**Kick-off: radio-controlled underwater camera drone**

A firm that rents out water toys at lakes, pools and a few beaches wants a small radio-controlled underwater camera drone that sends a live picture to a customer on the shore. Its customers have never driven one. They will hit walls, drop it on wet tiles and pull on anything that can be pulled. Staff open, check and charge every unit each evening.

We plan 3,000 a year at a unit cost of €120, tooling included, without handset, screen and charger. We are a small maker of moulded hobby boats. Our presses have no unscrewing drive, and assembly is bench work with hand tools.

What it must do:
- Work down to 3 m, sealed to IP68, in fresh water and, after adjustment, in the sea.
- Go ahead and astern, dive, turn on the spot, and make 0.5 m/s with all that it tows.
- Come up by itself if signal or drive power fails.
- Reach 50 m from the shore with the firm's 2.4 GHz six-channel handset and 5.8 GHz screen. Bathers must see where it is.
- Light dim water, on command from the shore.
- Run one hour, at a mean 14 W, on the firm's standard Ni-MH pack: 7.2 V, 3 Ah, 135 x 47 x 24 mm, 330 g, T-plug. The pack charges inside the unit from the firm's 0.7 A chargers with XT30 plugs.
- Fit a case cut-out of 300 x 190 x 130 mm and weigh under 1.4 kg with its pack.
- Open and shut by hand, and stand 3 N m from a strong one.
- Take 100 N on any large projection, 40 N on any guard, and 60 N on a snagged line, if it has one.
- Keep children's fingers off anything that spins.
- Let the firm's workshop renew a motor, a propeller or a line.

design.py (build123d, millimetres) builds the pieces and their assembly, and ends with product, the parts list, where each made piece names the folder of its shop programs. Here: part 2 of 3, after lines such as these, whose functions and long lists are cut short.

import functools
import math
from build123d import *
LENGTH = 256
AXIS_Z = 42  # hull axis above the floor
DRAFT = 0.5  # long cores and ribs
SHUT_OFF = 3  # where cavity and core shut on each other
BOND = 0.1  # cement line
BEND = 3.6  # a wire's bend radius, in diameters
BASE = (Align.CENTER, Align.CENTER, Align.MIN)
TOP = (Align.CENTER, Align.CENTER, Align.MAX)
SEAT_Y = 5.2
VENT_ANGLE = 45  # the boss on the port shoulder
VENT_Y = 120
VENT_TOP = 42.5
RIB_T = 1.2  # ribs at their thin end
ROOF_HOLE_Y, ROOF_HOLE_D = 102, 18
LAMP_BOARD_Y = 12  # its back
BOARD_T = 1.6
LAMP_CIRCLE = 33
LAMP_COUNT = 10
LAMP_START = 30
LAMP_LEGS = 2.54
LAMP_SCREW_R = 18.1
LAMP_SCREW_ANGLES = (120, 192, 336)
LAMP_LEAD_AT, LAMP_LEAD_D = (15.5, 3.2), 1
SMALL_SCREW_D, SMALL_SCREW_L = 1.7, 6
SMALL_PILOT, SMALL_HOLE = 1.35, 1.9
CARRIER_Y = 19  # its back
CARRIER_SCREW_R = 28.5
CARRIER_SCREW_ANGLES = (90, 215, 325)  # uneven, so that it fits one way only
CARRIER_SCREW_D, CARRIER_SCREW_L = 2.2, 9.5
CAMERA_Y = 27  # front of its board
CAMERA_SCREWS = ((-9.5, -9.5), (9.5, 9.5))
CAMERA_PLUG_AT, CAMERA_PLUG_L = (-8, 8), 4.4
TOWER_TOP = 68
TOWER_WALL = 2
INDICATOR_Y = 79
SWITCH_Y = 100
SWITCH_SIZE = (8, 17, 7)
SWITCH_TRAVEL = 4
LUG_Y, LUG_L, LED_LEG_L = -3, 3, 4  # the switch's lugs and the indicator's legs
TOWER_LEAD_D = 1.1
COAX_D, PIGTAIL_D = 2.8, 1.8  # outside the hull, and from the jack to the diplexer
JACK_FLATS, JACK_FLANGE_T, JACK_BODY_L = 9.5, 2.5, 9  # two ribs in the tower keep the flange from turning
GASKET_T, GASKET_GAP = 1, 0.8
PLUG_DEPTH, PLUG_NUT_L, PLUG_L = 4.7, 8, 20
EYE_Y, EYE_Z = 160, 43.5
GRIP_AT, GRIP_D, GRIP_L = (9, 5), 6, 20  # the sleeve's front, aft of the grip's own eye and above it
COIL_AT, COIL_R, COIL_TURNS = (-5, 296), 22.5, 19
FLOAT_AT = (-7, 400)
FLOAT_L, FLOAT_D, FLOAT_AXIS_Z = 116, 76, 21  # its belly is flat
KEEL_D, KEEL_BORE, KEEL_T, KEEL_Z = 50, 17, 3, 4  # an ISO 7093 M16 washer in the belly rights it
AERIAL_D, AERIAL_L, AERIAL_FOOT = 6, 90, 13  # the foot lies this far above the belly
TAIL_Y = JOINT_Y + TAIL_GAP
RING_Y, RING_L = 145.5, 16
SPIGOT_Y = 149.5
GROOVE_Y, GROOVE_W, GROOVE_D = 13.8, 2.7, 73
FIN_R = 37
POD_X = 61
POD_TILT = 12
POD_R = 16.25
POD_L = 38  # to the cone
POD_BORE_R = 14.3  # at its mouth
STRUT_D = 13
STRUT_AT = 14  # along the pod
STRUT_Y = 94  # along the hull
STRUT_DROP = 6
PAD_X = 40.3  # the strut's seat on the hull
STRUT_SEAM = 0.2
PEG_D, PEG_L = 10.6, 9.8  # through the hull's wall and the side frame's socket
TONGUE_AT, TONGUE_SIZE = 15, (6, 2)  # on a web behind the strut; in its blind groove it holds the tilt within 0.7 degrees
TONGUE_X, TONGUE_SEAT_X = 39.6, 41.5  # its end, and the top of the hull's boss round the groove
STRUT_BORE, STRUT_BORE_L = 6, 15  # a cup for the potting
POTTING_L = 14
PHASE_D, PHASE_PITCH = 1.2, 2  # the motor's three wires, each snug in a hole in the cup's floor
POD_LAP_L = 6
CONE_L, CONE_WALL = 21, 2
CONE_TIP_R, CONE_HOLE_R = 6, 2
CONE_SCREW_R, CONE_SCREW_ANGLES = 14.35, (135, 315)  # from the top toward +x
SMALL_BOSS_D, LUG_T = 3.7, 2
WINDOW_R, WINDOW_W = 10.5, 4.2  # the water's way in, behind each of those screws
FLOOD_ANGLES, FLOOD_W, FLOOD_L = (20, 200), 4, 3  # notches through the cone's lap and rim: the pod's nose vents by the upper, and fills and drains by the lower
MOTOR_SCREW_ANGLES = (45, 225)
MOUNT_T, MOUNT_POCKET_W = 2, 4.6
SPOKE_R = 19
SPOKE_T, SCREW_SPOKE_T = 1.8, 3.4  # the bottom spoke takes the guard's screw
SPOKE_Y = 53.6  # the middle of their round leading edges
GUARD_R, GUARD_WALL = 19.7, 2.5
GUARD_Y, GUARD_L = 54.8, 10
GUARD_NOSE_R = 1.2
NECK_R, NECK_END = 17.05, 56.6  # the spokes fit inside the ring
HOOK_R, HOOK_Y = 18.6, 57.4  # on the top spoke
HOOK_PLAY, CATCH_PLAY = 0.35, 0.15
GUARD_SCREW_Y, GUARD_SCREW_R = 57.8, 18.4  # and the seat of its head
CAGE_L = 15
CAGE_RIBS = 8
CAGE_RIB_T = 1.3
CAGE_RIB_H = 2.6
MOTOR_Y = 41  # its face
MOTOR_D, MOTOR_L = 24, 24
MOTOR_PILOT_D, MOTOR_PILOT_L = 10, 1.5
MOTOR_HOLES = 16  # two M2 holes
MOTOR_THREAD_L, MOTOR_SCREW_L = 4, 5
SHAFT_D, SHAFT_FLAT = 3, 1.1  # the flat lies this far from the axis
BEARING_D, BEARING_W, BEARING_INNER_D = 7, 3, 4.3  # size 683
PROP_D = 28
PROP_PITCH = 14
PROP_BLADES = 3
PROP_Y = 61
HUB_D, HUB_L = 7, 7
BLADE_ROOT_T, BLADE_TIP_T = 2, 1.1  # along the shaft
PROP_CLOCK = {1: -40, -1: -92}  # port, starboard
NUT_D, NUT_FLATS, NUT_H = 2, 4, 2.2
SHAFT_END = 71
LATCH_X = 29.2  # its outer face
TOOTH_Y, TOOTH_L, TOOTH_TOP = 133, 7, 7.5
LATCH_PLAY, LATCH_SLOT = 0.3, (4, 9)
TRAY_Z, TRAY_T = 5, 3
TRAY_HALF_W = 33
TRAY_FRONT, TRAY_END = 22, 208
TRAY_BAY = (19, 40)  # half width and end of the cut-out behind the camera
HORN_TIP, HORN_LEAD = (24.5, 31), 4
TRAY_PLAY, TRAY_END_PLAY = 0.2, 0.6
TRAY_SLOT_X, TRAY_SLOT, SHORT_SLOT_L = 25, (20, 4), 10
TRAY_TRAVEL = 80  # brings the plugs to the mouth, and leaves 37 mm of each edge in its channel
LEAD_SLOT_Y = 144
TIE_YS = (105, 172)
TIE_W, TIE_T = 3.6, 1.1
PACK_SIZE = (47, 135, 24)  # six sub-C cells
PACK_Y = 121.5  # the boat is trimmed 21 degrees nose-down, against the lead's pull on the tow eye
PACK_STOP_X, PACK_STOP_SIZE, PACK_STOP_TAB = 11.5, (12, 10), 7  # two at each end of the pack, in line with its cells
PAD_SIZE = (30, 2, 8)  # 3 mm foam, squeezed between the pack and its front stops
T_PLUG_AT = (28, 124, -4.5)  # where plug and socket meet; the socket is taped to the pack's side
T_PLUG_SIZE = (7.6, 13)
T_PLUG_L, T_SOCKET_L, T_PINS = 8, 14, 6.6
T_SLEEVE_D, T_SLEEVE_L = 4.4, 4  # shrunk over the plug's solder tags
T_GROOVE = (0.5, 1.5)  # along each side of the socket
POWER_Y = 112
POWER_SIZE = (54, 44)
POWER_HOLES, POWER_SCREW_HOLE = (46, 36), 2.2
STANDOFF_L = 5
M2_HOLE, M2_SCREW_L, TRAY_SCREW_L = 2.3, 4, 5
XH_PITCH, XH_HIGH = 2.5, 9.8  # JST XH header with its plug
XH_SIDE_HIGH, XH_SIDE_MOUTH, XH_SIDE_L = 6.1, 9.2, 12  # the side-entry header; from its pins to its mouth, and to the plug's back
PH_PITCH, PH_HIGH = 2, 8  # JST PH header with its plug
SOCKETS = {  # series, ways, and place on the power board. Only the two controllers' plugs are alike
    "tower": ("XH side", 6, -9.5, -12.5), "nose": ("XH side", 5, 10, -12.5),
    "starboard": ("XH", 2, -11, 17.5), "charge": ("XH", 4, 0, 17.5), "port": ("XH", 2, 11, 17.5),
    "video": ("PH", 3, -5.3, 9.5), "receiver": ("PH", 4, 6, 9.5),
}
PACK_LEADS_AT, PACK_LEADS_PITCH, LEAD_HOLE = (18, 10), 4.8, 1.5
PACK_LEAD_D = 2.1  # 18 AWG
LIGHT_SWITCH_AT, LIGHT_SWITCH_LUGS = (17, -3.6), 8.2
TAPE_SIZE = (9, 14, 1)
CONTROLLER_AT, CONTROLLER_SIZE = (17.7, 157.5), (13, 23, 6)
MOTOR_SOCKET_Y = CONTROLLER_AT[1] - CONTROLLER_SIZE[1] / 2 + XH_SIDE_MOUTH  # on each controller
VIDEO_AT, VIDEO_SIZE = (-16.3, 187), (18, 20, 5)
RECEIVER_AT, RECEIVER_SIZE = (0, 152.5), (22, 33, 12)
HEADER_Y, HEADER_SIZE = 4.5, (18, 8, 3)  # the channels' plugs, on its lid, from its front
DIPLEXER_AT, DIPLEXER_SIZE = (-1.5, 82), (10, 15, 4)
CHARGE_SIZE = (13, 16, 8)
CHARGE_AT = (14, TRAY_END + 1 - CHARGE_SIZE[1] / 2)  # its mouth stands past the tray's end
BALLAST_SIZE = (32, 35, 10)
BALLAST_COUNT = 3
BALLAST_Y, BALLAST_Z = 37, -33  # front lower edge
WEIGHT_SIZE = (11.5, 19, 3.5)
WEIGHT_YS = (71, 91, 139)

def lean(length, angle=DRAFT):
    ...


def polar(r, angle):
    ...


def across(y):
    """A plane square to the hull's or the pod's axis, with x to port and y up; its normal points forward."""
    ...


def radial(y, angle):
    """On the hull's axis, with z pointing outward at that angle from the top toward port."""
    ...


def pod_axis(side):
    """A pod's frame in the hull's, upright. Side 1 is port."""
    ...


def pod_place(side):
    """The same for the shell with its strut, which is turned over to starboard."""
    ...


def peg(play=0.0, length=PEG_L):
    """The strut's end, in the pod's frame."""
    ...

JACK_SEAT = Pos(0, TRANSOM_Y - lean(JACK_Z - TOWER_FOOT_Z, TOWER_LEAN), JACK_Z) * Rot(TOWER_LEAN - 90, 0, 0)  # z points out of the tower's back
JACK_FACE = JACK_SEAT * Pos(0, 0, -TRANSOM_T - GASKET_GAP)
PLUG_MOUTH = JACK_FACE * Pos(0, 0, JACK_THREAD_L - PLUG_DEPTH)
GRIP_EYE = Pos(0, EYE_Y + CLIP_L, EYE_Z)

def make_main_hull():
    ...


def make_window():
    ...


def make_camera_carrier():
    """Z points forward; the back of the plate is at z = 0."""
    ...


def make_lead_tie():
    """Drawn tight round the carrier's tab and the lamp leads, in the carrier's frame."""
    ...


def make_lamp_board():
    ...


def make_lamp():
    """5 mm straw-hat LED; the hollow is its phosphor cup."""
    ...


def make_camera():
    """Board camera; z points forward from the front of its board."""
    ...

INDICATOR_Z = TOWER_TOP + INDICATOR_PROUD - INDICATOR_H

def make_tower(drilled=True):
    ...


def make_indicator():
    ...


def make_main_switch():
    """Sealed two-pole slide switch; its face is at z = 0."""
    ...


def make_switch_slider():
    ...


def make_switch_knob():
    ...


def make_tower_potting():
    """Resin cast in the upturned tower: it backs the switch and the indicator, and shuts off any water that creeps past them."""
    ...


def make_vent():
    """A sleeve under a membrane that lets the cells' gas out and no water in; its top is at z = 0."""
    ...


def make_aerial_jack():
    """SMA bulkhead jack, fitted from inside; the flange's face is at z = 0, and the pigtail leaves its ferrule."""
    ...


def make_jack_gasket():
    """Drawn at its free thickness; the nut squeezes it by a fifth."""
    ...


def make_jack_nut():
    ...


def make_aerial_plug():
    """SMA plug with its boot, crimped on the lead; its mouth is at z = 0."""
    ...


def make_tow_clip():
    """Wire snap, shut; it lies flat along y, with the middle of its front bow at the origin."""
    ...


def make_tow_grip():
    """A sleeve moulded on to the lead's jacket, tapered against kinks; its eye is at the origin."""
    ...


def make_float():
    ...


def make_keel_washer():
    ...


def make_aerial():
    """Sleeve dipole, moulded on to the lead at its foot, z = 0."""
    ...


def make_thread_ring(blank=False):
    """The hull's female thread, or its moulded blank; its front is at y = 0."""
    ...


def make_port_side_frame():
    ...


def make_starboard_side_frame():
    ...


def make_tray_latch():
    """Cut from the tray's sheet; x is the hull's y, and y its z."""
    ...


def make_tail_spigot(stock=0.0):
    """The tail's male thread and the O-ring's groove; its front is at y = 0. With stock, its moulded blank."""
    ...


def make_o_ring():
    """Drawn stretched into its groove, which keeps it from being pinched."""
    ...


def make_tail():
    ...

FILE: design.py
@functools.cache
def pod_skin():
    with BuildPart() as skin:
        with BuildSketch():
            with BuildLine():
                Polyline((POD_R, 0), (POD_R, POD_L), (0, POD_L), (0, -POD_R))
                TangentArc((0, -POD_R), (POD_R, 0), tangent=(1, 0))
            make_face()
        revolve(axis=Axis.Y)
        with Locations(Pos(0, STRUT_AT, 0) * Rot(0, -90, 0)):
            Cylinder(STRUT_D / 2, POD_X - PAD_X, align=BASE)
        fillet(skin.edges().filter_by(GeomType.BSPLINE), 1)
        chamfer(skin.faces().sort_by(Axis.X)[0].edges(), STRUT_SEAM)
        add(peg())
        front, back = STRUT_AT + TONGUE_AT - TONGUE_SIZE[0] / 2, STRUT_AT + TONGUE_AT + TONGUE_SIZE[0] / 2
        edge, end = TONGUE_SEAT_X + STRUT_SEAM - POD_X, TONGUE_X - POD_X
        with BuildSketch():  # the web and its tongue
            Polygon((1 - POD_R, STRUT_AT), (1 - POD_R, back), (end, back), (end, front), (edge, front), (edge, STRUT_AT), align=None)
        extrude(amount=TONGUE_SIZE[1] / 2, both=True)
        chamfer(skin.faces().filter_by(Axis.X).sort_by_distance((end, STRUT_AT + TONGUE_AT, 0))[0].edges(), 0.3)
    return skin.part


def screw_places(y, r, angles):
    """Round the pod's axis, with z pointing aft and y inward."""
    return [radial(y, angle) * Pos(0, 0, r) * Rot(-90, 0, 0) for angle in angles]


@functools.cache
def pod_room():
    """The motor's room, less two long bosses that clock the cone and take its screws."""
    nose, long = POD_BORE_R - lean(POD_L), POD_L + POD_R
    with BuildPart() as room:
        with BuildSketch():
            with BuildLine():
                Polyline((nose, 0), (POD_BORE_R, POD_L), (0, POD_L), (0, -nose))
                TangentArc((0, -nose), (nose, 0), tangent=(1, 0))
            make_face()
        revolve(axis=Axis.Y)
        with Locations(screw_places(POD_L, CONE_SCREW_R, CONE_SCREW_ANGLES)):
            Cone(SMALL_BOSS_D / 2 + lean(long), SMALL_BOSS_D / 2, long, align=TOP, mode=Mode.SUBTRACT)
            Cone(SMALL_PILOT / 2 - 0.03, SMALL_PILOT / 2 + 0.03, SMALL_SCREW_L - LUG_T + 1, align=TOP)
    return room.part


def strut_bore():
    """The potting's cup, and the holes for the wires in its floor."""
    mouth = Pos(PAD_X - PEG_L - POD_X, STRUT_AT, 0) * Rot(0, 90, 0)
    with BuildPart() as bore:
        with Locations(mouth):
            Cone(STRUT_BORE / 2 + lean(STRUT_BORE_L, 0.6), STRUT_BORE / 2, STRUT_BORE_L, align=BASE)
        with Locations(mouth * Pos(0, 0, STRUT_BORE_L)), GridLocations(PHASE_PITCH, 0, 3, 1):
            Cylinder(PHASE_D / 2 + 0.02, 2.5, align=BASE)
    return bore.part


def make_pod_with_strut():
    with BuildPart() as pod:
        add(pod_skin())
        add(pod_room(), mode=Mode.SUBTRACT)
        add(strut_bore(), mode=Mode.SUBTRACT)
    return pod.part


def make_potting():
    """Epoxy cast round the wires in the upright strut: it keeps the pod's water out of the hull."""
    floor = PAD_X - PEG_L - POD_X + STRUT_BORE_L
    with BuildPart() as potting:
        add(strut_bore())
        split(bisect_by=Plane.YZ.offset(floor), keep=Keep.BOTTOM)
        split(bisect_by=Plane.YZ.offset(floor - POTTING_L), keep=Keep.TOP)
        with BuildSketch(Plane.YZ):
            with Locations((STRUT_AT, 0)), GridLocations(0, PHASE_PITCH, 1, 3):
                Circle(PHASE_D / 2)
        extrude(amount=-POD_X, mode=Mode.SUBTRACT)
    return potting.part


SPOKE_EDGE = ((POD_R, POD_L), (POD_R + lean(SPOKE_Y - POD_L, SHUT_OFF), SPOKE_Y))  # the web that carries each spoke, from the pod to the ring
CONE_END = POD_L + CONE_L


def spoke(thick, *inside):
    """An upright spoke whose tip lies on the ring's edge; inside is its outline within the ring, as (radius, y)."""
    with BuildPart() as part:
        with BuildSketch():
            Polygon((POD_R - 1, POD_L), *SPOKE_EDGE, (SPOKE_R, SPOKE_Y), (SPOKE_R, GUARD_Y), (NECK_R, GUARD_Y), *inside, (CONE_TIP_R + 1, NECK_END), align=None)
        revolve(axis=Axis.Y)
        with BuildSketch(across(GUARD_SCREW_Y + SCREW_SPOKE_T / 2)):
            Rectangle(thick, GUARD_R, align=(Align.CENTER, Align.MIN))
        extrude(amount=CONE_L + 1, taper=-DRAFT, mode=Mode.INTERSECT)
        with BuildSketch(Plane.XY.offset(POD_R - 0.1)):
            with Locations((0, SPOKE_Y)):
                Ellipse(thick / 2, SPOKE_T / 2)
        extrude(amount=SPOKE_R - POD_R)
    return part.part


def motor_seats(width, y, taper):
    """From y aft, two slots that run outward from the motor's screws."""
    with BuildPart() as seats:
        for place in screw_places(y, MOTOR_HOLES / 2, MOTOR_SCREW_ANGLES):
            with BuildSketch(Plane(place)):
                with Locations((0, -POD_R / 2)):
                    SlotCenterToCenter(POD_R, width, rotation=90)
            extrude(amount=CONE_L, taper=-taper)
    return seats.part


@functools.cache
def cone_room():
    """The room inside the cone with the two notches that lead past the motor, less the motor's two seats."""
    lap, sill, can, floor = POD_L - POD_LAP_L, POD_L + LUG_T, MOTOR_D / 2 + 0.55, CONE_END - CONE_WALL
    shoulder = (can - lean(MOTOR_Y + 2.4 - sill, SHUT_OFF), MOTOR_Y + 2.4)
    with BuildPart() as room:
        with BuildSketch():
            with BuildLine():
                Polyline((CONE_TIP_R - 1.1, floor), (CONE_HOLE_R, floor), (CONE_HOLE_R, CONE_END), (0, CONE_END), (0, lap), (can + lean(sill - lap, 0.7), lap), (can, sill), shoulder)
                TangentArc(shoulder, (CONE_TIP_R - 1.1, floor), tangent=(-lean(1, 20), 1))
            make_face()
        revolve(axis=Axis.Y)
        long = POD_LAP_L + FLOOD_L
        for angle in FLOOD_ANGLES:
            with BuildSketch(Plane(radial(POD_L + FLOOD_L, angle)).offset(MOTOR_D / 2)) as notch:
                Trapezoid(FLOOD_W + 2 * lean(long, SHUT_OFF), long, 90 - SHUT_OFF, align=(Align.CENTER, Align.MAX))
                fillet(notch.vertices().group_by(Axis.Y)[-1], 1)
            extrude(amount=POD_R + 1 - MOTOR_D / 2)
        add(motor_seats(MOUNT_POCKET_W + 2 * RIB_T, MOTOR_Y, 0.6), mode=Mode.SUBTRACT)
        with Locations(across(MOTOR_Y).location):
            Cylinder(MOTOR_PILOT_D / 2 + 0.08, MOTOR_PILOT_L + 0.1, align=TOP)
        with Locations(screw_places(MOTOR_Y, MOTOR_HOLES / 2, MOTOR_SCREW_ANGLES)):
            Cylinder(M2_HOLE / 2, MOUNT_T, align=BASE)
    return room.part


def make_pod_cone():
    """The pod's rear: a lap for the shell, the motor's seats, two windows and two notches for the water, and four spokes for the guard.

    Two screws free it with its motor. The guard hangs on the top spoke's hook and is screwed to the bottom spoke.
    """
    lap, lap_r, boss_end = POD_L - POD_LAP_L, POD_BORE_R - BOND, GUARD_SCREW_Y + SCREW_SPOKE_T / 2
    level = spoke(SPOKE_T, (NECK_R, NECK_END - 0.4), (NECK_R - 0.4, NECK_END))
    top = spoke(SPOKE_T, (NECK_R, HOOK_Y), (HOOK_R, HOOK_Y), (HOOK_R, CONE_END - 0.5), (HOOK_R - 0.5, CONE_END), (NECK_R - 2, CONE_END))
    bottom = spoke(SCREW_SPOKE_T, (NECK_R, GUARD_SCREW_Y), (NECK_R - 0.35, boss_end), (NECK_R - 6, boss_end))
    with BuildPart() as cone:
        with BuildSketch():
            with BuildLine():
                Polyline((CONE_TIP_R, CONE_END), (0, CONE_END), (0, lap), (lap_r - 0.4, lap), (lap_r - lean(POD_LAP_L, 0.7), lap + 0.5), (lap_r, POD_L), (POD_R, POD_L))
                TangentArc((POD_R, POD_L), (CONE_TIP_R, CONE_END), tangent=(-lean(1, 14), 1))
            make_face()
        revolve(axis=Axis.Y)
        add([top, Rot(0, 90, 0) * level, Rot(0, 180, 0) * bottom, Rot(0, 270, 0) * level])
        with Locations(radial(GUARD_SCREW_Y, 180) * Pos(0, 0, NECK_R)):
            Cone(SMALL_PILOT / 2 - 0.03, SMALL_PILOT / 2 + 0.03, SMALL_SCREW_L - 0.7, align=TOP, mode=Mode.SUBTRACT)
        add(motor_seats(MOUNT_POCKET_W, MOTOR_Y + MOUNT_T, 0.6), mode=Mode.SUBTRACT)
        for place in screw_places(POD_L, CONE_SCREW_R, CONE_SCREW_ANGLES):
            with Locations(place):
                Cylinder(SMALL_BOSS_D / 2, LUG_T, align=BASE)
                Cylinder(SMALL_HOLE / 2, LUG_T, align=BASE, mode=Mode.SUBTRACT)
            with BuildSketch(Plane(place).offset(LUG_T)):
                Rectangle(WINDOW_W, 2 * (CONE_SCREW_R - WINDOW_R))
            extrude(amount=CONE_L, taper=-SHUT_OFF, mode=Mode.SUBTRACT)
            with BuildSketch(Plane(place)):  # the lap's gap for the shell's boss
                Rectangle(SMALL_BOSS_D + 2 * BOND, WINDOW_W + 1)
            extrude(amount=-POD_LAP_L, taper=-1, mode=Mode.SUBTRACT)
        add(cone_room(), mode=Mode.SUBTRACT)
    return cone.part


GUARD_END = GUARD_Y + GUARD_L
CAGE_INSIDE = ((GUARD_R - GUARD_WALL - 0.2, GUARD_END), (3, GUARD_END + CAGE_L - CAGE_RIB_H))


def cage_room():
    """The room for the propeller, inside ring and cage."""
    with BuildPart() as room:
        with BuildSketch():
            with BuildLine():
                mouth = GUARD_R - GUARD_WALL
                Polyline(CAGE_INSIDE[1], (0, CAGE_INSIDE[1][1]), (0, GUARD_Y), (mouth + GUARD_NOSE_R, GUARD_Y))
                RadiusArc((mouth + GUARD_NOSE_R, GUARD_Y), (mouth, GUARD_Y + GUARD_NOSE_R), GUARD_NOSE_R)
                Line((mouth, GUARD_Y + GUARD_NOSE_R), CAGE_INSIDE[0])
                TangentArc(*CAGE_INSIDE, tangent=(-lean(1, 8), 1))
            make_face()
        revolve(axis=Axis.Y)
    return room.part


def make_guard():
    end, rear_r = GUARD_END + CAGE_L, GUARD_R - 0.4
    with BuildPart() as guard:
        with BuildSketch():
            with BuildLine():
                Polyline((4.5, end), (0, end), (0, GUARD_END - 1), (rear_r - 0.3, GUARD_END - 1), (rear_r - 0.3, GUARD_END))
                TangentArc((rear_r - 0.3, GUARD_END), (4.5, end), tangent=(-lean(1, 8), 1))
            make_face()
        revolve(axis=Axis.Y)
        with BuildSketch(across(end)):
            with PolarLocations(GUARD_R / 2 + 3.5, CAGE_RIBS):
                Rectangle(GUARD_R, CAGE_RIB_T)
        extrude(amount=CAGE_L + 1, taper=-1, mode=Mode.INTERSECT)
        with Locations(across(end + 0.2).location):
            Cone(4.6, 4.8, 3, align=BASE)
        with BuildSketch() as ring:
            Polygon((0, GUARD_Y), (GUARD_R, GUARD_Y), (rear_r, GUARD_END), (0, GUARD_END), align=None)
            fillet(ring.vertices().sort_by(Axis.X)[-1], GUARD_NOSE_R)
        revolve(axis=Axis.Y)
        add(cage_room(), mode=Mode.SUBTRACT)
        with Locations((0, HOOK_Y - HOOK_PLAY, GUARD_R)):  # a window for the hook
            Box(SPOKE_T + 2 * CATCH_PLAY, CONE_END + CATCH_PLAY - HOOK_Y + HOOK_PLAY, GUARD_WALL + 1, align=(Align.CENTER, Align.MIN, Align.MAX), mode=Mode.SUBTRACT)
        with Locations(radial(GUARD_SCREW_Y, 180) * Pos(0, 0, GUARD_R)):
            CounterBoreHole(SMALL_HOLE / 2, 1.75, GUARD_R - GUARD_SCREW_R, GUARD_WALL + 1)
    return guard.part


BLADE_OUTLINE = ((3, 42), (7, 42), (10.5, 39), (12.8, 31), (PROP_D / 2, 14))  # radius and half angle
BLADE_SPAN = 48


def blade_mid(angle, hand):
    """Where along the hub the blade's middle lies at that angle. Hand 1 is right-handed."""
    return HUB_L / 2 + hand * PROP_PITCH * angle / 360


def make_propeller(hand):
    """The hub's front is at y = 0; the first blade points along +x."""
    root, tip = BLADE_OUTLINE[0][0] - 0.5, PROP_D / 2 + 0.5
    with BuildPart() as blade:
        for angle in range(-BLADE_SPAN, BLADE_SPAN + 1, 16):
            mid, lens = blade_mid(angle, hand), (1 - 0.35 * (angle / BLADE_SPAN) ** 2) / 2
            with BuildSketch(Plane.XY.rotated((0, angle, 0))):
                Polygon((root, mid - BLADE_ROOT_T * lens), (tip, mid - BLADE_TIP_T * lens), (tip, mid + BLADE_TIP_T * lens), (root, mid + BLADE_ROOT_T * lens), align=None)
        loft()
        with BuildSketch(across(HUB_L + 1)):
            with BuildLine():
                edge = Spline([polar(*p) for p in BLADE_OUTLINE], tangents=[polar(1, BLADE_OUTLINE[0][1]), polar(1, BLADE_OUTLINE[-1][1] - 90)])
                other = mirror(edge, Plane.XZ)
                ThreePointArc(edge @ 1, (PROP_D / 2, 0), other.edge() @ 1)
                Line(edge @ 0, other.edge() @ 0)
            make_face()
        extrude(amount=HUB_L + 2, mode=Mode.INTERSECT)
    with BuildPart() as propeller:
        with Locations(across(HUB_L).location):
            Cylinder(HUB_D / 2, HUB_L, align=BASE)
        with Locations([Rot(0, 360 * k / PROP_BLADES, 0) for k in range(PROP_BLADES)]):
            add(blade.part)
        with BuildSketch(across(HUB_L)):
            Circle(SHAFT_D / 2 + 0.05)
            with Locations((SHAFT_FLAT + 0.05, 0)):
                Rectangle(2, SHAFT_D, align=(Align.MIN, Align.CENTER), mode=Mode.SUBTRACT)
        extrude(amount=HUB_L, mode=Mode.SUBTRACT)
    return propeller.part


def make_left_propeller():
    return make_propeller(-1)


def make_right_propeller():
    return make_propeller(1)


BEARING_ZS = (-MOTOR_PILOT_L, MOTOR_L - BEARING_W - 0.5)  # in the motor, from its face


def make_motor_stator():
    """Can, end caps and winding of the inrunner; z points forward from its face."""
    with BuildPart() as stator:
        Cylinder(MOTOR_D / 2, MOTOR_L, align=BASE)
        chamfer(stator.edges().filter_by(GeomType.CIRCLE), 0.5)
        Cylinder(MOTOR_PILOT_D / 2, MOTOR_PILOT_L, align=TOP)
        with Locations((0, 0, BEARING_ZS[0] + BEARING_W + 0.5)):
            Cylinder(5.4, BEARING_ZS[1] - BEARING_ZS[0] - BEARING_W - 1, align=BASE, mode=Mode.SUBTRACT)
        Cylinder(BEARING_D / 2 - 0.6, 2 * MOTOR_L, mode=Mode.SUBTRACT)
        with Locations((0, 0, BEARING_ZS[0])):
            Cylinder(BEARING_D / 2, BEARING_W, align=BASE, mode=Mode.SUBTRACT)
        with Locations((0, 0, BEARING_ZS[1])):
            Cylinder(BEARING_D / 2, BEARING_W + 1, align=BASE, mode=Mode.SUBTRACT)
        with GridLocations(MOTOR_HOLES, 0, 2, 1):
            Cylinder(1, MOTOR_THREAD_L, align=BASE, mode=Mode.SUBTRACT)
    return stator.part


def make_motor_rotor():
    """Magnet and shaft. A flat drives the propeller; the nut on the M2 end tightens on the shaft's shoulder, so it can't crush the hub."""
    first, second = BEARING_ZS
    with BuildPart() as rotor:
        with Locations((0, 0, second + BEARING_W)):
            Cylinder(SHAFT_D / 2, second + BEARING_W + PROP_Y + HUB_L - MOTOR_Y, align=TOP)
        chamfer(rotor.faces().sort_by(Axis.Z)[0].edges(), 0.2)
        with Locations((0, 0, (first + BEARING_W + second) / 2)):
            Cylinder(2, second - first - BEARING_W)
            Cylinder(5, 14)
        with Locations((SHAFT_FLAT + 1, 0, MOTOR_Y - PROP_Y)):
            Box(2, SHAFT_D, HUB_L, align=TOP, mode=Mode.SUBTRACT)
        with Locations((0, 0, MOTOR_Y - PROP_Y - HUB_L)):
            Cylinder(NUT_D / 2, SHAFT_END - PROP_Y - HUB_L, align=TOP)
        chamfer(rotor.faces().sort_by(Axis.Z)[0].edges(), 0.2)
    return rotor.part


def make_bearing_ring(bore, outside):
    with BuildPart() as ring:
        Cylinder(outside / 2, BEARING_W, align=BASE)
        Cylinder(bore / 2, BEARING_W, align=BASE, mode=Mode.SUBTRACT)
    return ring.part


def make_lock_nut():
    with BuildPart() as nut:
        with BuildSketch():
            RegularPolygon(NUT_FLATS / 2, 6, major_radius=False)
        extrude(amount=NUT_H - 0.6)
        with Locations((0, 0, NUT_H)):
            Cone(1.9, 1.6, 0.6, align=TOP)
        Cylinder(NUT_D / 2, NUT_H, align=BASE, mode=Mode.SUBTRACT)
    return nut.part


def make_screw(d, length, head_d, head_h, pointed):
    """Cross-recessed pan head screw."""
    point, tip = (0.8 * d, 0.1 * d) if pointed else (0.12 * d, 0.38 * d)
    with BuildPart() as screw:
        with BuildSketch(Plane.XZ):
            Polygon((0, -length), (tip, -length), (d / 2, point - length), (d / 2, 0), (head_d / 2, 0), (head_d / 2, 0.5 * head_h), (0.33 * head_d, head_h), (0, head_h), align=None)
        revolve(axis=Axis.Z)
        with Locations((0, 0, head_h)):
            Box(0.55 * head_d, 0.13 * head_d, 0.6 * head_h, align=TOP, mode=Mode.SUBTRACT)
            Box(0.13 * head_d, 0.55 * head_d, 0.6 * head_h, align=TOP, mode=Mode.SUBTRACT)
    return screw.part


def tray_outline():
    """The tray's port edge as (x, y, corner radius): a pointed horn, the shoulder that the tail holds, and a waved, tapering end."""
    shoulder = SPIGOT_Y - TRAY_END_PLAY
    horn = [(*TRAY_BAY, 2), (HORN_TIP[0], TRAY_FRONT, 1.5), (HORN_TIP[1], TRAY_FRONT, 0.5), (TRAY_HALF_W, TRAY_FRONT + HORN_LEAD, 2)]
    return [*horn, (TRAY_HALF_W, shoulder, 0.5), (30.5, shoulder, 1), (30.5, 180, 10), (27, 186, 10), (27, 193, 10), (23.5, 199, 10), (22, TRAY_END, 5)]


TRAY_SLOTS = ((TIE_YS[0], SHORT_SLOT_L), (LEAD_SLOT_Y, TRAY_SLOT[0]), (TIE_YS[1], TRAY_SLOT[0]))  # y and length
PACK_ENDS = ((PACK_Y - PACK_SIZE[1] / 2 - PAD_SIZE[1], -1), (PACK_Y + PACK_SIZE[1] / 2, 1))  # the stops' faces, and the way to their backs
TRAY_GRIP = (0, 190, 24, 14)  # finger hole: x, y, length, width
POWER_SCREWS = [(sx * POWER_HOLES[0] / 2, sy * POWER_HOLES[1] / 2) for sx in (1, -1) for sy in (1, -1)]


def make_tray():
    corners = [(side * x, y, r) for side in (1, -1) for x, y, r in tray_outline()[::side]]
    with BuildPart() as tray:
        with BuildSketch() as plate:
            Polygon(*[c[:2] for c in corners], align=None)
            for x, y, r in corners:
                if r:
                    fillet(plate.vertices().sort_by_distance((x, y, 0))[0], r)
            for y, length in TRAY_SLOTS:
                with Locations((TRAY_SLOT_X, y), (-TRAY_SLOT_X, y)):
                    SlotOverall(length, TRAY_SLOT[1], rotation=90, mode=Mode.SUBTRACT)
            with Locations([(TRAY_T / 2 - LATCH_X, y) for y in (TOOTH_Y - LATCH_PLAY, TOOTH_Y - TRAY_TRAVEL)]):  # for the latch's tooth
                RectangleRounded(*LATCH_SLOT, 0.3, align=(Align.CENTER, Align.MIN), mode=Mode.SUBTRACT)
            with Locations(TRAY_GRIP[:2]):
                SlotOverall(*TRAY_GRIP[2:], rotation=90, mode=Mode.SUBTRACT)
            with Locations([(x, POWER_Y + y) for x, y in POWER_SCREWS]):
                Circle(M2_HOLE / 2 + 0.05, mode=Mode.SUBTRACT)
            with Locations([(0, y + way * PACK_STOP_SIZE[0] / 2) for y, way in PACK_ENDS]), GridLocations(2 * PACK_STOP_X, 0, 2, 1):
                Rectangle(TRAY_T + 2 * BOND, PACK_STOP_TAB + 2 * BOND, mode=Mode.SUBTRACT)
        extrude(amount=TRAY_T)
    return tray.part


def make_pack_stop():
    """A gusset with a tab, cut from the tray's sheet; the pack bears on x = 0, and the tray's underside is y = 0."""
    length, high = PACK_STOP_SIZE
    with BuildPart() as stop:
        with BuildSketch():
            Polygon((0, 0), (0, -high), (3, -high), (length, -2), (length, 0), align=None)
            with Locations((length / 2, 0)):
                Rectangle(PACK_STOP_TAB, TRAY_T - 0.2, align=(Align.CENTER, Align.MIN))
        extrude(amount=TRAY_T)
    return stop.part


def make_pack_pad():
    with BuildPart() as pad:
        Box(*PAD_SIZE, align=(Align.CENTER, Align.MIN, Align.MAX))
    return pad.part


def make_power_board():
    with BuildPart() as board:
        with BuildSketch():
            RectangleRounded(*POWER_SIZE, 2)
            with Locations(*POWER_SCREWS):
                Circle(POWER_SCREW_HOLE / 2, mode=Mode.SUBTRACT)
            with Locations(PACK_LEADS_AT), GridLocations(PACK_LEADS_PITCH, 0, 2, 1):
                Circle(LEAD_HOLE / 2, mode=Mode.SUBTRACT)
            with Locations(LIGHT_SWITCH_AT), GridLocations(0, LIGHT_SWITCH_LUGS, 1, 2):
                Circle(LEAD_HOLE / 2, mode=Mode.SUBTRACT)
        extrude(amount=BOARD_T)
    return board.part


def make_standoff():
    with BuildPart() as standoff:
        with BuildSketch():
            RegularPolygon(2, 6, major_radius=False)
            Circle(1, mode=Mode.SUBTRACT)
        extrude(amount=STANDOFF_L)
    return standoff.part


def make_socket(ways):
    """JST XH header with its keyed plug in it."""
    span = XH_PITCH * (ways - 1)
    with BuildPart() as socket:
        with Locations((0, -0.5)):
            Box(span + 4.9, 5.75, 7, align=BASE)
        Box(span + 3.2, 4, XH_HIGH, align=BASE)
        with Locations((0, 0, XH_HIGH)):
            Box(span + 4.6, 4, 0.8, align=TOP)
    return socket.part


def make_side_socket(ways):
    """JST XH side-entry header with its keyed plug in it; its pins are at y = 0 and its mouth faces forward."""
    span = XH_PITCH * (ways - 1)
    with BuildPart() as socket:
        with Locations((0, -XH_SIDE_MOUTH)):
            Box(span + 4.9, XH_SIDE_MOUTH + 2.3, XH_SIDE_HIGH, align=(Align.CENTER, Align.MIN, Align.MIN))
        with Locations((0, -XH_SIDE_L, XH_SIDE_HIGH / 2)):
            Box(span + 3.2, XH_SIDE_L, 4, align=(Align.CENTER, Align.MIN, Align.CENTER))
            Box(span + 4.6, 0.8, 4, align=(Align.CENTER, Align.MIN, Align.CENTER))
    return socket.part


def make_small_socket(ways):
    """JST PH header with its keyed plug in it."""
    span = PH_PITCH * (ways - 1)
    with BuildPart() as socket:
        with Locations((0, -0.5)):
            Box(span + 3.9, 4.5, 6, align=BASE)
        Box(span + 2.6, 3, PH_HIGH, align=BASE)
    return socket.part


def make_light_switch():
    with BuildPart() as switch:
        Box(4.3, 8.6, 4.7, align=BASE)
        with Locations((0, -1, 4.7)):
            Box(2, 2, 4, align=BASE)
    return switch.part


def make_battery_pack():
    width, length, high = PACK_SIZE
    with BuildPart() as pack:
        with BuildSketch(Plane.XZ):
            SlotOverall(width, high)
        extrude(amount=length / 2, both=True)
        fillet(pack.faces().filter_by(Axis.Y).edges(), 2)
    return pack.part


def make_cable_tie():
    """Drawn tight round pack and tray; the pack's middle is at the origin."""
    width, _, high = PACK_SIZE
    with BuildPart() as tie:
        with BuildSketch(Plane.XZ):
            for grow, mode in ((TIE_T, Mode.ADD), (0, Mode.SUBTRACT)):
                with BuildSketch(mode=Mode.PRIVATE) as loop:
                    Rectangle(width + 2 * grow, high + TRAY_T + 2 * grow)
                    fillet(loop.vertices().group_by(Axis.Y)[0], high / 2 + grow)
                    fillet(loop.vertices().group_by(Axis.Y)[-1], 0.3 + grow)
                add(Pos(0, TRAY_T / 2) * loop.sketch, mode=mode)
        extrude(amount=TIE_W / 2, both=True)
        with Locations(Pos((high - width) / 2, 0, 0) * Rot(0, -45, 0) * Pos(-high / 2 - 2.4, 0, 0)):  # its head lies low, clear of the latch
            Box(4, 5.5, 5)
    return tie.part


def t_blades(play):
    """As on every T-plug, the crossbar is plus and the stem minus; the red lead is the upper one."""
    with BuildPart() as blades:
        with Locations((0, -4, T_PINS / 2)):
            Box(4 + play, 8 + play, 1.5 + play)
        with Locations((0, -4, -T_PINS / 2)):
            Box(1.5 + play, 8 + play, 4 + play)
    return blades.part


def make_t_plug():
    with BuildPart() as plug:
        with BuildSketch(Plane.XZ):
            RectangleRounded(*T_PLUG_SIZE, 0.8)
        extrude(amount=-T_PLUG_L)
        add(t_blades(0))
        with Locations(across(T_PLUG_L).location), GridLocations(0, T_PINS, 1, 2):
            Cone(PACK_LEAD_D / 2 + 0.5, T_SLEEVE_D / 2, T_SLEEVE_L, align=TOP)
    return plug.part


def make_t_socket():
    with BuildPart() as socket:
        with BuildSketch(Plane.XZ):
            RectangleRounded(*T_PLUG_SIZE, 0.8)
            with GridLocations(T_PLUG_SIZE[0] - T_GROOVE[0], 0, 2, 1):
                Rectangle(*T_GROOVE, mode=Mode.SUBTRACT)
        extrude(amount=T_SOCKET_L)
        add(t_blades(0.02), mode=Mode.SUBTRACT)
    return socket.part


def make_foam_tape():
    with BuildPart() as tape:
        Box(*TAPE_SIZE, align=BASE)
    return tape.part


def make_speed_controller():
    with BuildPart() as controller:
        Box(*CONTROLLER_SIZE, align=BASE)
        fillet(controller.edges().filter_by(Axis.Y), 1.5)
    return controller.part


def make_video_transmitter():
    width, length, high = VIDEO_SIZE
    with BuildPart() as video:
        Box(width, length, 1.2, align=BASE)
        Box(width - 2, length, high, align=BASE)
    return video.part


def make_receiver():
    width, length, high = RECEIVER_SIZE
    with BuildPart() as receiver:
        Box(width, length, high, align=BASE)
        fillet(receiver.edges().filter_by(Axis.Z), 1)
        with Locations((0, 0, high - 3)), GridLocations(width, 20, 2, 2):  # the lid's catches
            Box(1.6, 3.5, 1.5, mode=Mode.SUBTRACT)
        with Locations((0, HEADER_Y - length / 2, high)):
            Box(*HEADER_SIZE, align=BASE)
    return receiver.part


def make_diplexer():
    with BuildPart() as diplexer:
        Box(*DIPLEXER_SIZE, align=BASE)
        chamfer(diplexer.faces().sort_by(Axis.Z)[-1].edges(), 0.3)
    return diplexer.part


def make_charge_socket():
    """For the charger's XT30 plug, which comes from astern; no household adapter fits it. As on every XT30, the square end is plus and the round end, to port, minus."""
    _, length, high = CHARGE_SIZE
    with BuildPart() as socket:
        Box(*CHARGE_SIZE, align=BASE)
        with BuildSketch(across(length / 2)):
            with Locations((0, high / 2)):
                for grow, mode in ((0.8, Mode.ADD), (0, Mode.SUBTRACT)):
                    with BuildSketch(mode=Mode.PRIVATE) as key:
                        Rectangle(8.8 + 2 * grow, 3.8 + 2 * grow)
                        fillet(key.vertices().group_by(Axis.X)[-1], 1.5 + grow)
                    add(key.sketch, mode=mode)
                with GridLocations(5, 0, 2, 1):
                    Circle(1)
        extrude(amount=6, mode=Mode.SUBTRACT)
    return socket.part

def make_ballast():
    with BuildPart() as block:
        Box(*BALLAST_SIZE, align=(Align.CENTER, Align.MIN, Align.MIN))
    return block.part


def make_trim_weight():
    with BuildPart() as weight:
        Box(WEIGHT_SIZE[0] - 0.2, *WEIGHT_SIZE[1:], align=TOP)
        chamfer(weight.faces().sort_by(Axis.Z)[0].edges(), 0.5)
    return weight.part


def rounded(d, bodies, corners):
    """A wire's points and headings through corners in the hull's frame, with a round bend at each."""
    points = [Vector(c) + Vector(0, 0, AXIS_Z) for c in corners]
    ways = [(b - a).normalized() for a, b in zip(points, points[1:])]
    through = [(bodies[0], points[0], ways[0])]
    for body, corner, a, b in zip(bodies[1:], points[1:], ways, ways[1:]):
        run = lean(BEND * d, a.get_angle(b) / 2)
        through += [(body, corner - a * run, a), (body, corner + b * run, b)]
    through.append((bodies[-1], points[-1], ways[-1]))
    return [p for p, q in zip(through, through[1:]) if (q[1] - p[1]).length > 0.05] + through[-1:]


def cable(d, colour, through):
    return {"d": d, "finish": f"{colour} rubber", "through": [[body, [round(v, 2) for v in at], [round(v, 3) for v in on]] for body, at, on in through]}


def leads(d, colours, hull_corners, tray_corners):
    """Wires side by side, first through the corners that stay in the hull, then through those that go with the tray.

    A fourth entry in a corner is the step from wire to wire, from there on.
    """
    bodies = ["hull"] * len(hull_corners) + ["tray"] * len(tray_corners)
    step, corners = Vector(), []
    for x, y, z, *new in (*hull_corners, *tray_corners):
        step = Vector(*new) if new else step
        corners.append((Vector(x, y, z), step))
    return [cable(d, colour, rounded(d, bodies, [at + step * (k - (len(colours) - 1) / 2) for at, step in corners])) for k, colour in enumerate(colours)]


def aerial_pigtail():
    """From the jack down through the hull's roof, in a rolling loop to the diplexer."""
    x, front, mid = DIPLEXER_AT[0], DIPLEXER_AT[1] - DIPLEXER_SIZE[1] / 2, TRAY_Z + TRAY_T + TAPE_SIZE[2] + DIPLEXER_SIZE[2] / 2
    ferrule, bend = [tuple((JACK_FACE * Pos(0, 0, -JACK_BODY_L - run)).position) for run in (0, 5)]
    return leads(PIGTAIL_D, ["grey"], [ferrule, bend, (0, ROOF_HOLE_Y + 1, 31.3), (x, 44, 31.3), (x, 44, mid)], [(x, front, mid)])


def aerial_lead():
    """From its plug in a slack bow to the grip, over the tail, round its coil and to the float."""
    boot, bend = [tuple((PLUG_MOUTH * Pos(0, 0, PLUG_L + run)).position) for run in (0, 3.5)]
    _, grip_y, grip_z = (GRIP_EYE * Pos(0, *GRIP_AT)).position
    floor, pitch = COAX_D / 2 - AXIS_Z, COAX_D + 0.1
    (coil_x, coil_y), top = COIL_AT, floor + COIL_TURNS * pitch
    corners = [boot, bend, (0, EYE_Y + 8, TOWER_TOP - 1), (0, grip_y - 4, grip_z), (0, grip_y + GRIP_L + 5, grip_z), (0, LENGTH + 4, FIN_R + 5),
               (coil_x + COIL_R + 2, coil_y - COIL_R + 6, top + pitch), (coil_x + COIL_R, coil_y, top)]
    through = rounded(COAX_D, ["hull"] * len(corners), corners)
    for k in range(1, 6 * COIL_TURNS + 1):
        (dx, dy), heading = polar(COIL_R, 60 * k), polar(1, 60 * k + 90)
        through.append(("hull", Vector(coil_x + dx, coil_y + dy, AXIS_Z + top - pitch * k / 6), Vector(*heading, -pitch / (math.tau * COIL_R))))
    float_x, float_y = FLOAT_AT
    corners = [(coil_x + COIL_R, coil_y, floor), (coil_x + COIL_R, coil_y + COIL_R - 2, floor), (float_x, float_y - FLOAT_L / 2, floor), (*FLOAT_AT, floor), (*FLOAT_AT, AERIAL_FOOT - AXIS_Z)]
    return cable(COAX_D, "black", through + rounded(COAX_D, ["hull", "hull", "float", "float", "float"], corners)[1:])


def harness():
    """All leads.

    Those between hull and tray are bonded ribbons, each in a lane of its own: they roll in one loop as the tray slides, and the camera's unfolds from its creases.
    What rides on the tray stays 2 mm inside the thread ring.
    """
    power, phases, video = ("red", "black"), ("blue", "yellow", "red"), ("red", "black", "yellow")
    deck = TRAY_Z + TRAY_T + TAPE_SIZE[2]
    board = TRAY_Z + TRAY_T + STANDOFF_L + BOARD_T
    ribbon, xh, ph = (1.3, 0, 0), (XH_PITCH, 0, 0), (PH_PITCH, 0, 0)
    side_plug = board + XH_SIDE_HIGH / 2

    def out_of(name, high, pins=0):
        """Up from an upright plug on the power board, so many pins from its middle."""
        series, _, x, y = SOCKETS[name]
        top, step = (XH_HIGH, xh) if series == "XH" else (PH_HIGH, ph)
        return [(x + pins * step[0], POWER_Y + y, board + top, step), (x + pins * step[0], POWER_Y + y, high)]

    def into(name, pins):
        """Aft into a side-entry plug, so many pins from its middle."""
        _, _, x, y = SOCKETS[name]
        return [(x + pins * XH_PITCH, POWER_Y + y - XH_SIDE_L - 4, side_plug, xh), (x + pins * XH_PITCH, POWER_Y + y - XH_SIDE_L, side_plug)]

    wires = []
    # Pack to T socket, low beside the pack; T plug up through its slot, and flat over the power board to the holes for its stripped ends
    plug_x, plug_y, plug_z = T_PLUG_AT
    pack_front, socket_front, lying = PACK_Y - PACK_SIZE[1] / 2, plug_y - T_SOCKET_L, board + PACK_LEAD_D / 2
    for colour, k, lane, low, turn, rise, bend in (("red", 1, 26, -12.5, 12, (24.1, 143.7), (16.8, 136)), ("black", -1, 23.5, -16, 9, (25.9, 146), (19.7, 131))):
        z, x, pad = plug_z + k * T_PINS / 2, 4 - 2 * k, (PACK_LEADS_AT[0] - k * PACK_LEADS_PITCH / 2, POWER_Y + PACK_LEADS_AT[1])
        wires += leads(PACK_LEAD_D, [colour], [], [(x, pack_front, low + 2), (x, pack_front - turn, low + 2), (lane, pack_front - turn, low), (lane, socket_front - 12.5, low),
                                                   (plug_x, socket_front - 5.5, z), (plug_x, socket_front, z)])
        wires += leads(PACK_LEAD_D, [colour], [], [(plug_x, plug_y + T_PLUG_L + T_SLEEVE_L, z), (*rise, z), (*rise, lying), (*bend, lying), (*pad, lying)])
    # Each controller: supply, throttle signal, and three phases. These have a loop in the pod's nose, where a new motor is spliced on
    for side, name in ((1, "port"), (-1, "starboard")):
        x, back, top = side * CONTROLLER_AT[0], CONTROLLER_AT[1] + CONTROLLER_SIZE[1] / 2, deck + CONTROLLER_SIZE[2]
        wires += leads(1.3, power, [], [*out_of(name, 30), (x - side * 2.5, back - 4, 24), (x - side * 2.5, back - 4, top)])
        wires += leads(1, ["white"], [], [(side * 14, back, 13), (side * 14, back + 4, 13), (side * 6.5, back + 4, 13), (side * 6.5, back, 13)])
        pod, plug, flat = pod_place(side), top + XH_SIDE_HIGH / 2, (side * 1.4, 0, 0)
        loop = [tuple((pod * Pos(*at, 0)).position) for at in ((8, MOTOR_Y - MOTOR_L), (8, -5), (-6, -5), (-6, STRUT_AT))]
        wall, end = side * (PAD_X - PEG_L - BEND * PHASE_D), MOTOR_SOCKET_Y - XH_SIDE_L
        wires += leads(PHASE_D, phases,
                       [(*loop[0], (0, *polar(PHASE_PITCH, 90 + POD_TILT))), *loop[1:], (wall, STRUT_Y, -STRUT_DROP), (wall, 56, -7, (0, 0, 1.7)),
                        (side * 16, 36, -3, (side * 2, 0, 0)), (side * 16, 36, plug, flat), (side * 21.5, 70, plug)],
                       [(side * 21.5, 130, plug), (x, end - 3, plug, (side * XH_PITCH, 0, 0)), (x, end, plug)])
    # Nose ribbon: camera and lamps
    (lamp_x, lamp_z), (camera_x, camera_z) = LAMP_LEAD_AT, CAMERA_PLUG_AT
    camera_back = CAMERA_Y + BOARD_T + CAMERA_PLUG_L

    def folded(x):
        return [(x, 72, 11, ribbon), (x, 72, 18.3), (x, 25, 18.3), (x, 25, 25.6), (x, 72, 25.6)]

    wires += leads(1, video, [(camera_x, camera_back, camera_z, ribbon), (camera_x, camera_back + 5, camera_z, (1.3, -1.3, 0)), (7.7, camera_back + 5, 11), *folded(7.7)], into("nose", -1))
    wires += leads(LAMP_LEAD_D, power, [(lamp_x, LAMP_BOARD_Y, lamp_z, xh), (lamp_x, 30, lamp_z), (11, 30, 11, ribbon), *folded(11)], into("nose", 1.5))
    # Tower ribbon: main switch and indicator
    lugs = TOWER_TOP - TOWER_WALL - SWITCH_SIZE[2] - LUG_L

    def rolled(x):
        return [(x, 80, 33.2), (x, 44, 33.2), (x, 44, side_plug), (x, 72, side_plug)]

    drop = SWITCH_Y + LUG_Y
    wires += leads(TOWER_LEAD_D, ["red"] * 4, [(0, drop, lugs, xh), (0, drop, 51), (0, drop, 34.6, ribbon), *rolled(-8.6)], into("tower", 1))
    wires += leads(TOWER_LEAD_D, power, [(0, INDICATOR_Y, INDICATOR_Z - LED_LEG_L, (LAMP_LEGS, 0, 0)), (0, INDICATOR_Y, 48), (-6, drop + 1.5, 48, ribbon), (-6, drop + 1.5, 34.6), *rolled(-12.5)],
                   into("tower", -2))
    # Receiver, video transmitter and charge socket
    receiver_front = RECEIVER_AT[1] - RECEIVER_SIZE[1] / 2
    lane, header = SOCKETS["receiver"][2] - PH_PITCH / 2, receiver_front + HEADER_Y
    wires += leads(1, (*power, "white"), [], [*out_of("receiver", 28, -0.5), (lane, header, 28), (lane, header, deck + RECEIVER_SIZE[2] + HEADER_SIZE[2])])
    x, y = VIDEO_AT[0], VIDEO_AT[1] - 4
    wires += leads(1, video, [], [*out_of("video", 26.3), (SOCKETS["video"][2], 168, 26.3), (x, y, 21), (x, y, deck + VIDEO_SIZE[2])])
    x, y = CHARGE_AT[0], CHARGE_AT[1] - 5
    wires += leads(1.1, power, [], [*out_of("charge", 28.5), (0, 168, 28.5), (x, y, 22), (x, y, TRAY_Z + TRAY_T + CHARGE_SIZE[2])])
    # Coaxial leads: both radios to the diplexer, under the power board
    x, back, low = DIPLEXER_AT[0], DIPLEXER_AT[1] + DIPLEXER_SIZE[1] / 2, deck + 1.2
    video_front = VIDEO_AT[1] - VIDEO_SIZE[1] / 2
    wires += leads(1.1, ["grey"], [], [(x + 2.5, back, low), (x + 2.5, receiver_front, low)])
    wires += leads(1.1, ["grey"], [], [(x - 2.5, back, low), (x - 2.5, 108, low), (-27, 122, low), (-27, video_front - 9, low), (-21, video_front - 3, low + 1), (-21, video_front, low + 1)])
    return [*wires, *aerial_pigtail(), aerial_lead()]


if __name__ == "__main__":
    hull = Pos(0, 0, AXIS_Z)
    forward, aft = Rot(90, 0, 0), Rot(-90, 0, 0)  # turn a piece's z that way
    sides = (1, -1)
    shells = [hull * pod_place(side) for side in sides]
    pods = [hull * pod_axis(side) for side in sides]
    motors = [pod * radial(MOTOR_Y, MOTOR_SCREW_ANGLES[0] - 90) * forward for pod in pods]
    shafts = [pod * Rot(0, PROP_CLOCK[side], 0) for pod, side in zip(pods, sides)]
    rotors = [shaft * Pos(0, MOTOR_Y, 0) * forward for shaft in shafts]
    lamp_face = hull * Pos(0, LAMP_BOARD_Y - BOARD_T, 0) * forward
    carrier_back = hull * Pos(0, CARRIER_Y, 0) * forward
    switch_face = hull * Pos(0, SWITCH_Y, TOWER_TOP - TOWER_WALL)
    deck = hull * Pos(0, 0, TRAY_Z + TRAY_T)
    taped = deck * Pos(0, 0, TAPE_SIZE[2])
    board_top = deck * Pos(0, POWER_Y, STANDOFF_L + BOARD_T)
    pack_axis = hull * Pos(0, 0, TRAY_Z - PACK_SIZE[2] / 2)
    cradle = hull * Pos(0, BALLAST_Y, BALLAST_Z) * Rot(-DRAFT, 0, 0)
    pack_stops = [hull * Plane((side * PACK_STOP_X - way * TRAY_T / 2, y, TRAY_Z), x_dir=(0, way, 0), z_dir=(way, 0, 0)).location for y, way in PACK_ENDS for side in sides]
    controllers = [(side * CONTROLLER_AT[0], CONTROLLER_AT[1]) for side in sides]
    plugs = {name: board_top * Pos(x, y, 0) for name, (_, _, x, y) in SOCKETS.items()}
    duck = Pos(*FLOAT_AT, 0) * Rot(0, 0, -90)

    pod_with_strut, pod_cone, guard = make_pod_with_strut(), make_pod_cone(), make_guard()
    stator, rotor, lock_nut, potting = make_motor_stator(), make_motor_rotor(), make_lock_nut(), make_potting()
    outer_ring, inner_ring = make_bearing_ring(BEARING_INNER_D + 0.1, BEARING_D), make_bearing_ring(SHAFT_D, BEARING_INNER_D)
    small_screw = make_screw(SMALL_SCREW_D, SMALL_SCREW_L, 3.2, 1.4, True)
    carrier_screw = make_screw(CARRIER_SCREW_D, CARRIER_SCREW_L, 4.2, 1.8, True)
    m2_screw, motor_screw, tray_screw = [make_screw(2, length, 4, 1.6, False) for length in (M2_SCREW_L, MOTOR_SCREW_L, TRAY_SCREW_L)]
    lamp, ballast, standoff, tape, tie, controller = make_lamp(), make_ballast(), make_standoff(), make_foam_tape(), make_cable_tie(), make_speed_controller()
    pack_stop, weight, controller_socket, motor_socket = make_pack_stop(), make_trim_weight(), make_socket(2), make_side_socket(3)

    assembly = Compound(children=[
        hull * make_main_hull(),  # Main hull-1
        hull * Pos(0, SEAT_Y, 0) * forward * make_window(),  # Window-1
        hull * radial(VENT_Y, VENT_ANGLE) * Pos(0, 0, VENT_TOP - 0.2) * make_vent(),  # Vent-1
        carrier_back * make_camera_carrier(),  # Camera carrier-1
        carrier_back * make_lead_tie(),  # Lead tie-1
        *[carrier_back * Pos(*polar(CARRIER_SCREW_R, a)) * Rot(180, 0, 0) * carrier_screw for a in CARRIER_SCREW_ANGLES],  # Carrier screw
        lamp_face * Pos(0, 0, -BOARD_T) * make_lamp_board(),  # Lamp board-1
        *[lamp_face * place * lamp for place in PolarLocations(LAMP_CIRCLE / 2, LAMP_COUNT, LAMP_START).locations],  # Lamp
        *[lamp_face * Pos(*polar(LAMP_SCREW_R, a)) * small_screw for a in LAMP_SCREW_ANGLES],  # Lamp board screw
        hull * Pos(0, CAMERA_Y, 0) * forward * make_camera(),  # Camera-1
        *[hull * Pos(x, CAMERA_Y + BOARD_T, z) * aft * small_screw for x, z in CAMERA_SCREWS],  # Camera screw
        *[cradle * Pos(0, k * (BALLAST_SIZE[1] + 0.3), 0) * ballast for k in range(BALLAST_COUNT)],  # Ballast
        hull * make_port_side_frame(),  # Port side frame-1
        hull * make_starboard_side_frame(),  # Starboard side frame-1
        hull * Plane.YZ.offset(-LATCH_X).location * make_tray_latch(),  # Tray latch-1
        hull * Pos(0, RING_Y, 0) * make_thread_ring(),  # Thread ring-1
        hull * make_tower(),  # Tower-1
        hull * Pos(0, INDICATOR_Y, INDICATOR_Z) * make_indicator(),  # Indicator-1
        switch_face * make_main_switch(),  # Main switch-1
        switch_face * Pos(0, -SWITCH_TRAVEL / 2, 0) * make_switch_slider(),  # Switch slider-1
        switch_face * Pos(0, -SWITCH_TRAVEL / 2, TOWER_WALL + 0.2) * make_switch_knob(),  # Switch knob-1
        hull * make_tower_potting(),  # Tower potting-1
        hull * JACK_FACE * make_aerial_jack(),  # Aerial jack-1
        hull * JACK_FACE * Pos(0, 0, GASKET_GAP / 2) * make_jack_gasket(),  # Jack gasket-1
        hull * JACK_SEAT * make_jack_nut(),  # Jack nut-1
        *[shell * pod_with_strut for shell in shells],  # Pod with strut
        *[shell * potting for shell in shells],  # Potting
        *[pod * pod_cone for pod in pods],  # Pod cone
        *[pod * place * small_screw for pod in pods for place in screw_places(POD_L + LUG_T, CONE_SCREW_R, CONE_SCREW_ANGLES)],  # Cone screw
        *[pod * guard for pod in pods],  # Guard
        *[pod * radial(GUARD_SCREW_Y, 180) * Pos(0, 0, GUARD_SCREW_R) * small_screw for pod in pods],  # Guard screw
        *[motor * stator for motor in motors],  # Motor stator
        *[place * rotor for place in rotors],  # Motor rotor
        *[motor * Pos(0, 0, z) * outer_ring for motor in motors for z in BEARING_ZS],  # Bearing outer ring
        *[place * Pos(0, 0, z) * inner_ring for place in rotors for z in BEARING_ZS],  # Bearing inner ring
        *[motor * Pos(side * MOTOR_HOLES / 2, 0, -MOUNT_T) * Rot(180, 0, 0) * motor_screw for motor in motors for side in sides],  # Motor screw
        shafts[0] * Pos(0, PROP_Y, 0) * make_left_propeller(),  # Left propeller-1
        shafts[1] * Pos(0, PROP_Y, 0) * make_right_propeller(),  # Right propeller-1
        *[shaft * Pos(0, PROP_Y + HUB_L, 0) * aft * lock_nut for shaft in shafts],  # Lock nut
        hull * Pos(0, 0, TRAY_Z) * make_tray(),  # Tray-1
        *[place * pack_stop for place in pack_stops],  # Pack stop
        pack_axis * Pos(0, PACK_Y, 0) * make_battery_pack(),  # Battery pack-1
        hull * Pos(0, PACK_ENDS[0][0], TRAY_Z - 2) * make_pack_pad(),  # Pack pad-1
        *[pack_axis * Pos(side * WEIGHT_SIZE[0] / 2, y, -PACK_SIZE[2] / 2) * weight for y in WEIGHT_YS for side in sides],  # Trim weight
        *[pack_axis * Pos(0, y, 0) * tie for y in TIE_YS],  # Cable tie
        hull * Pos(T_PLUG_AT) * Pos(-T_PLUG_SIZE[0] / 2, -T_SOCKET_L / 2, -1) * Rot(0, -90, 0) * tape,  # Socket tape-1
        hull * Pos(T_PLUG_AT) * make_t_socket(),  # T socket-1
        hull * Pos(T_PLUG_AT) * make_t_plug(),  # T plug-1
        *[deck * Pos(x, POWER_Y + y, 0) * standoff for x, y in POWER_SCREWS],  # Standoff
        *[deck * Pos(x, POWER_Y + y, -TRAY_T) * Rot(180, 0, 0) * tray_screw for x, y in POWER_SCREWS],  # Standoff screw
        board_top * Pos(0, 0, -BOARD_T) * make_power_board(),  # Power board-1
        *[board_top * Pos(x, y, 0) * m2_screw for x, y in POWER_SCREWS],  # Power board screw
        *[plugs[name] * controller_socket for name in ("port", "starboard")],  # Controller socket
        plugs["charge"] * make_socket(SOCKETS["charge"][1]),  # Charge lead socket-1
        plugs["tower"] * make_side_socket(SOCKETS["tower"][1]),  # Tower socket-1
        plugs["nose"] * make_side_socket(SOCKETS["nose"][1]),  # Nose socket-1
        plugs["video"] * make_small_socket(SOCKETS["video"][1]),  # Video socket-1
        plugs["receiver"] * make_small_socket(SOCKETS["receiver"][1]),  # Receiver socket-1
        board_top * Pos(*LIGHT_SWITCH_AT, 0) * make_light_switch(),  # Light switch-1
        *[deck * Pos(*at, 0) * tape for at in (*controllers, VIDEO_AT, RECEIVER_AT, DIPLEXER_AT)],  # Foam tape
        *[taped * Pos(*at, 0) * controller for at in controllers],  # Speed controller
        *[taped * Pos(x, MOTOR_SOCKET_Y, CONTROLLER_SIZE[2]) * motor_socket for x, _ in controllers],  # Motor socket
        taped * Pos(*VIDEO_AT, 0) * make_video_transmitter(),  # Video transmitter-1
        taped * Pos(*RECEIVER_AT, 0) * make_receiver(),  # Receiver-1
        taped * Pos(*DIPLEXER_AT, 0) * make_diplexer(),  # Diplexer-1
        deck * Pos(*CHARGE_AT, 0) * make_charge_socket(),  # Charge socket-1
        hull * Pos(0, SPIGOT_Y, 0) * make_tail_spigot(),  # Tail spigot-1
        hull * Pos(0, SPIGOT_Y + GROOVE_Y + GROOVE_W / 2, 0) * forward * make_o_ring(),  # O-ring-1
        hull * Pos(0, TAIL_Y, 0) * make_tail(),  # Tail-1
        hull * PLUG_MOUTH * make_aerial_plug(),  # Aerial plug-1
        hull * Pos(0, EYE_Y, EYE_Z) * make_tow_clip(),  # Tow clip-1
        hull * GRIP_EYE * make_tow_grip(),  # Tow grip-1
        duck * make_float(),  # Float-1
        duck * Pos(0, 0, KEEL_Z) * make_keel_washer(),  # Keel washer-1
        duck * Pos(0, 0, AERIAL_FOOT) * make_aerial(),  # Aerial-1
    ])

    def copies(name, count):
        return [f"{name}-{k + 1}" for k in range(count)]

    def made(folder, finish, material="ABS"):
        return {"folder": folder, "material": material, "finish": finish}

    def bought(name, finish, material, grams, **more):
        return {"bought": name, "finish": finish, "material": material, "grams": grams, **more}

    def thread(male, d, pitch, start, end):
        return {"male": male, "d": d, "pitch": pitch, "from": list(start), "to": list(end)}

    def stainless(name):
        return {"bought": name, "material": "stainless steel 316", "finish": "stainless steel"}

    def jst(series, ways, grams):
        return bought(f"JST {series} {ways}-way connector, header and keyed plug, {2 if series == 'PH' else 3} A a pin", "#efe9d8 plastic", "PA6", grams)

    def way(place, direction=(0, 0, 1)):
        return list((place * Pos(*direction)).position - place.position)

    orange = "#ff6a00 plastic"
    motor_name = "flooded brushless inrunner motor 2424 for thrusters, 7.2 V 12 W, 1100 rpm/V, sensorless, winding and magnet sealed in resin, with two stainless 683 ball bearings"
    switch_name = "sealed two-pole slide switch IP68, 3 A a pole at 30 V, with detent"
    small_name = f"TAPPING {SMALL_SCREW_D}x{SMALL_SCREW_L}"
    t_name = "T-plug pair 30 A"
    up, down, astern, ahead = [0, 0, 1], [0, 0, -1], [0, 1, 0], [0, -1, 0]
    names = ("port", "starboard")
    propellers = ("Left propeller-1", "Right propeller-1")
    shaft_ways = [way(pod, astern) for pod in pods]
    socket_names = [*copies("Controller socket", 2), "Charge lead socket-1", "Tower socket-1", "Nose socket-1", "Video socket-1", "Receiver socket-1"]
    frames = ("Port side frame-1", "Starboard side frame-1")
    weights = copies("Trim weight", 2 * len(WEIGHT_YS))
    float_copies = ["Float-1", "Keel washer-1", "Aerial-1"]
    on_tape = ["Speed controller-1", "Speed controller-2", "Video transmitter-1", "Receiver-1", "Diplexer-1"]

    def rings(kind, n):
        return [f"Bearing {kind} ring-{2 * n - 1}", f"Bearing {kind} ring-{2 * n}"]
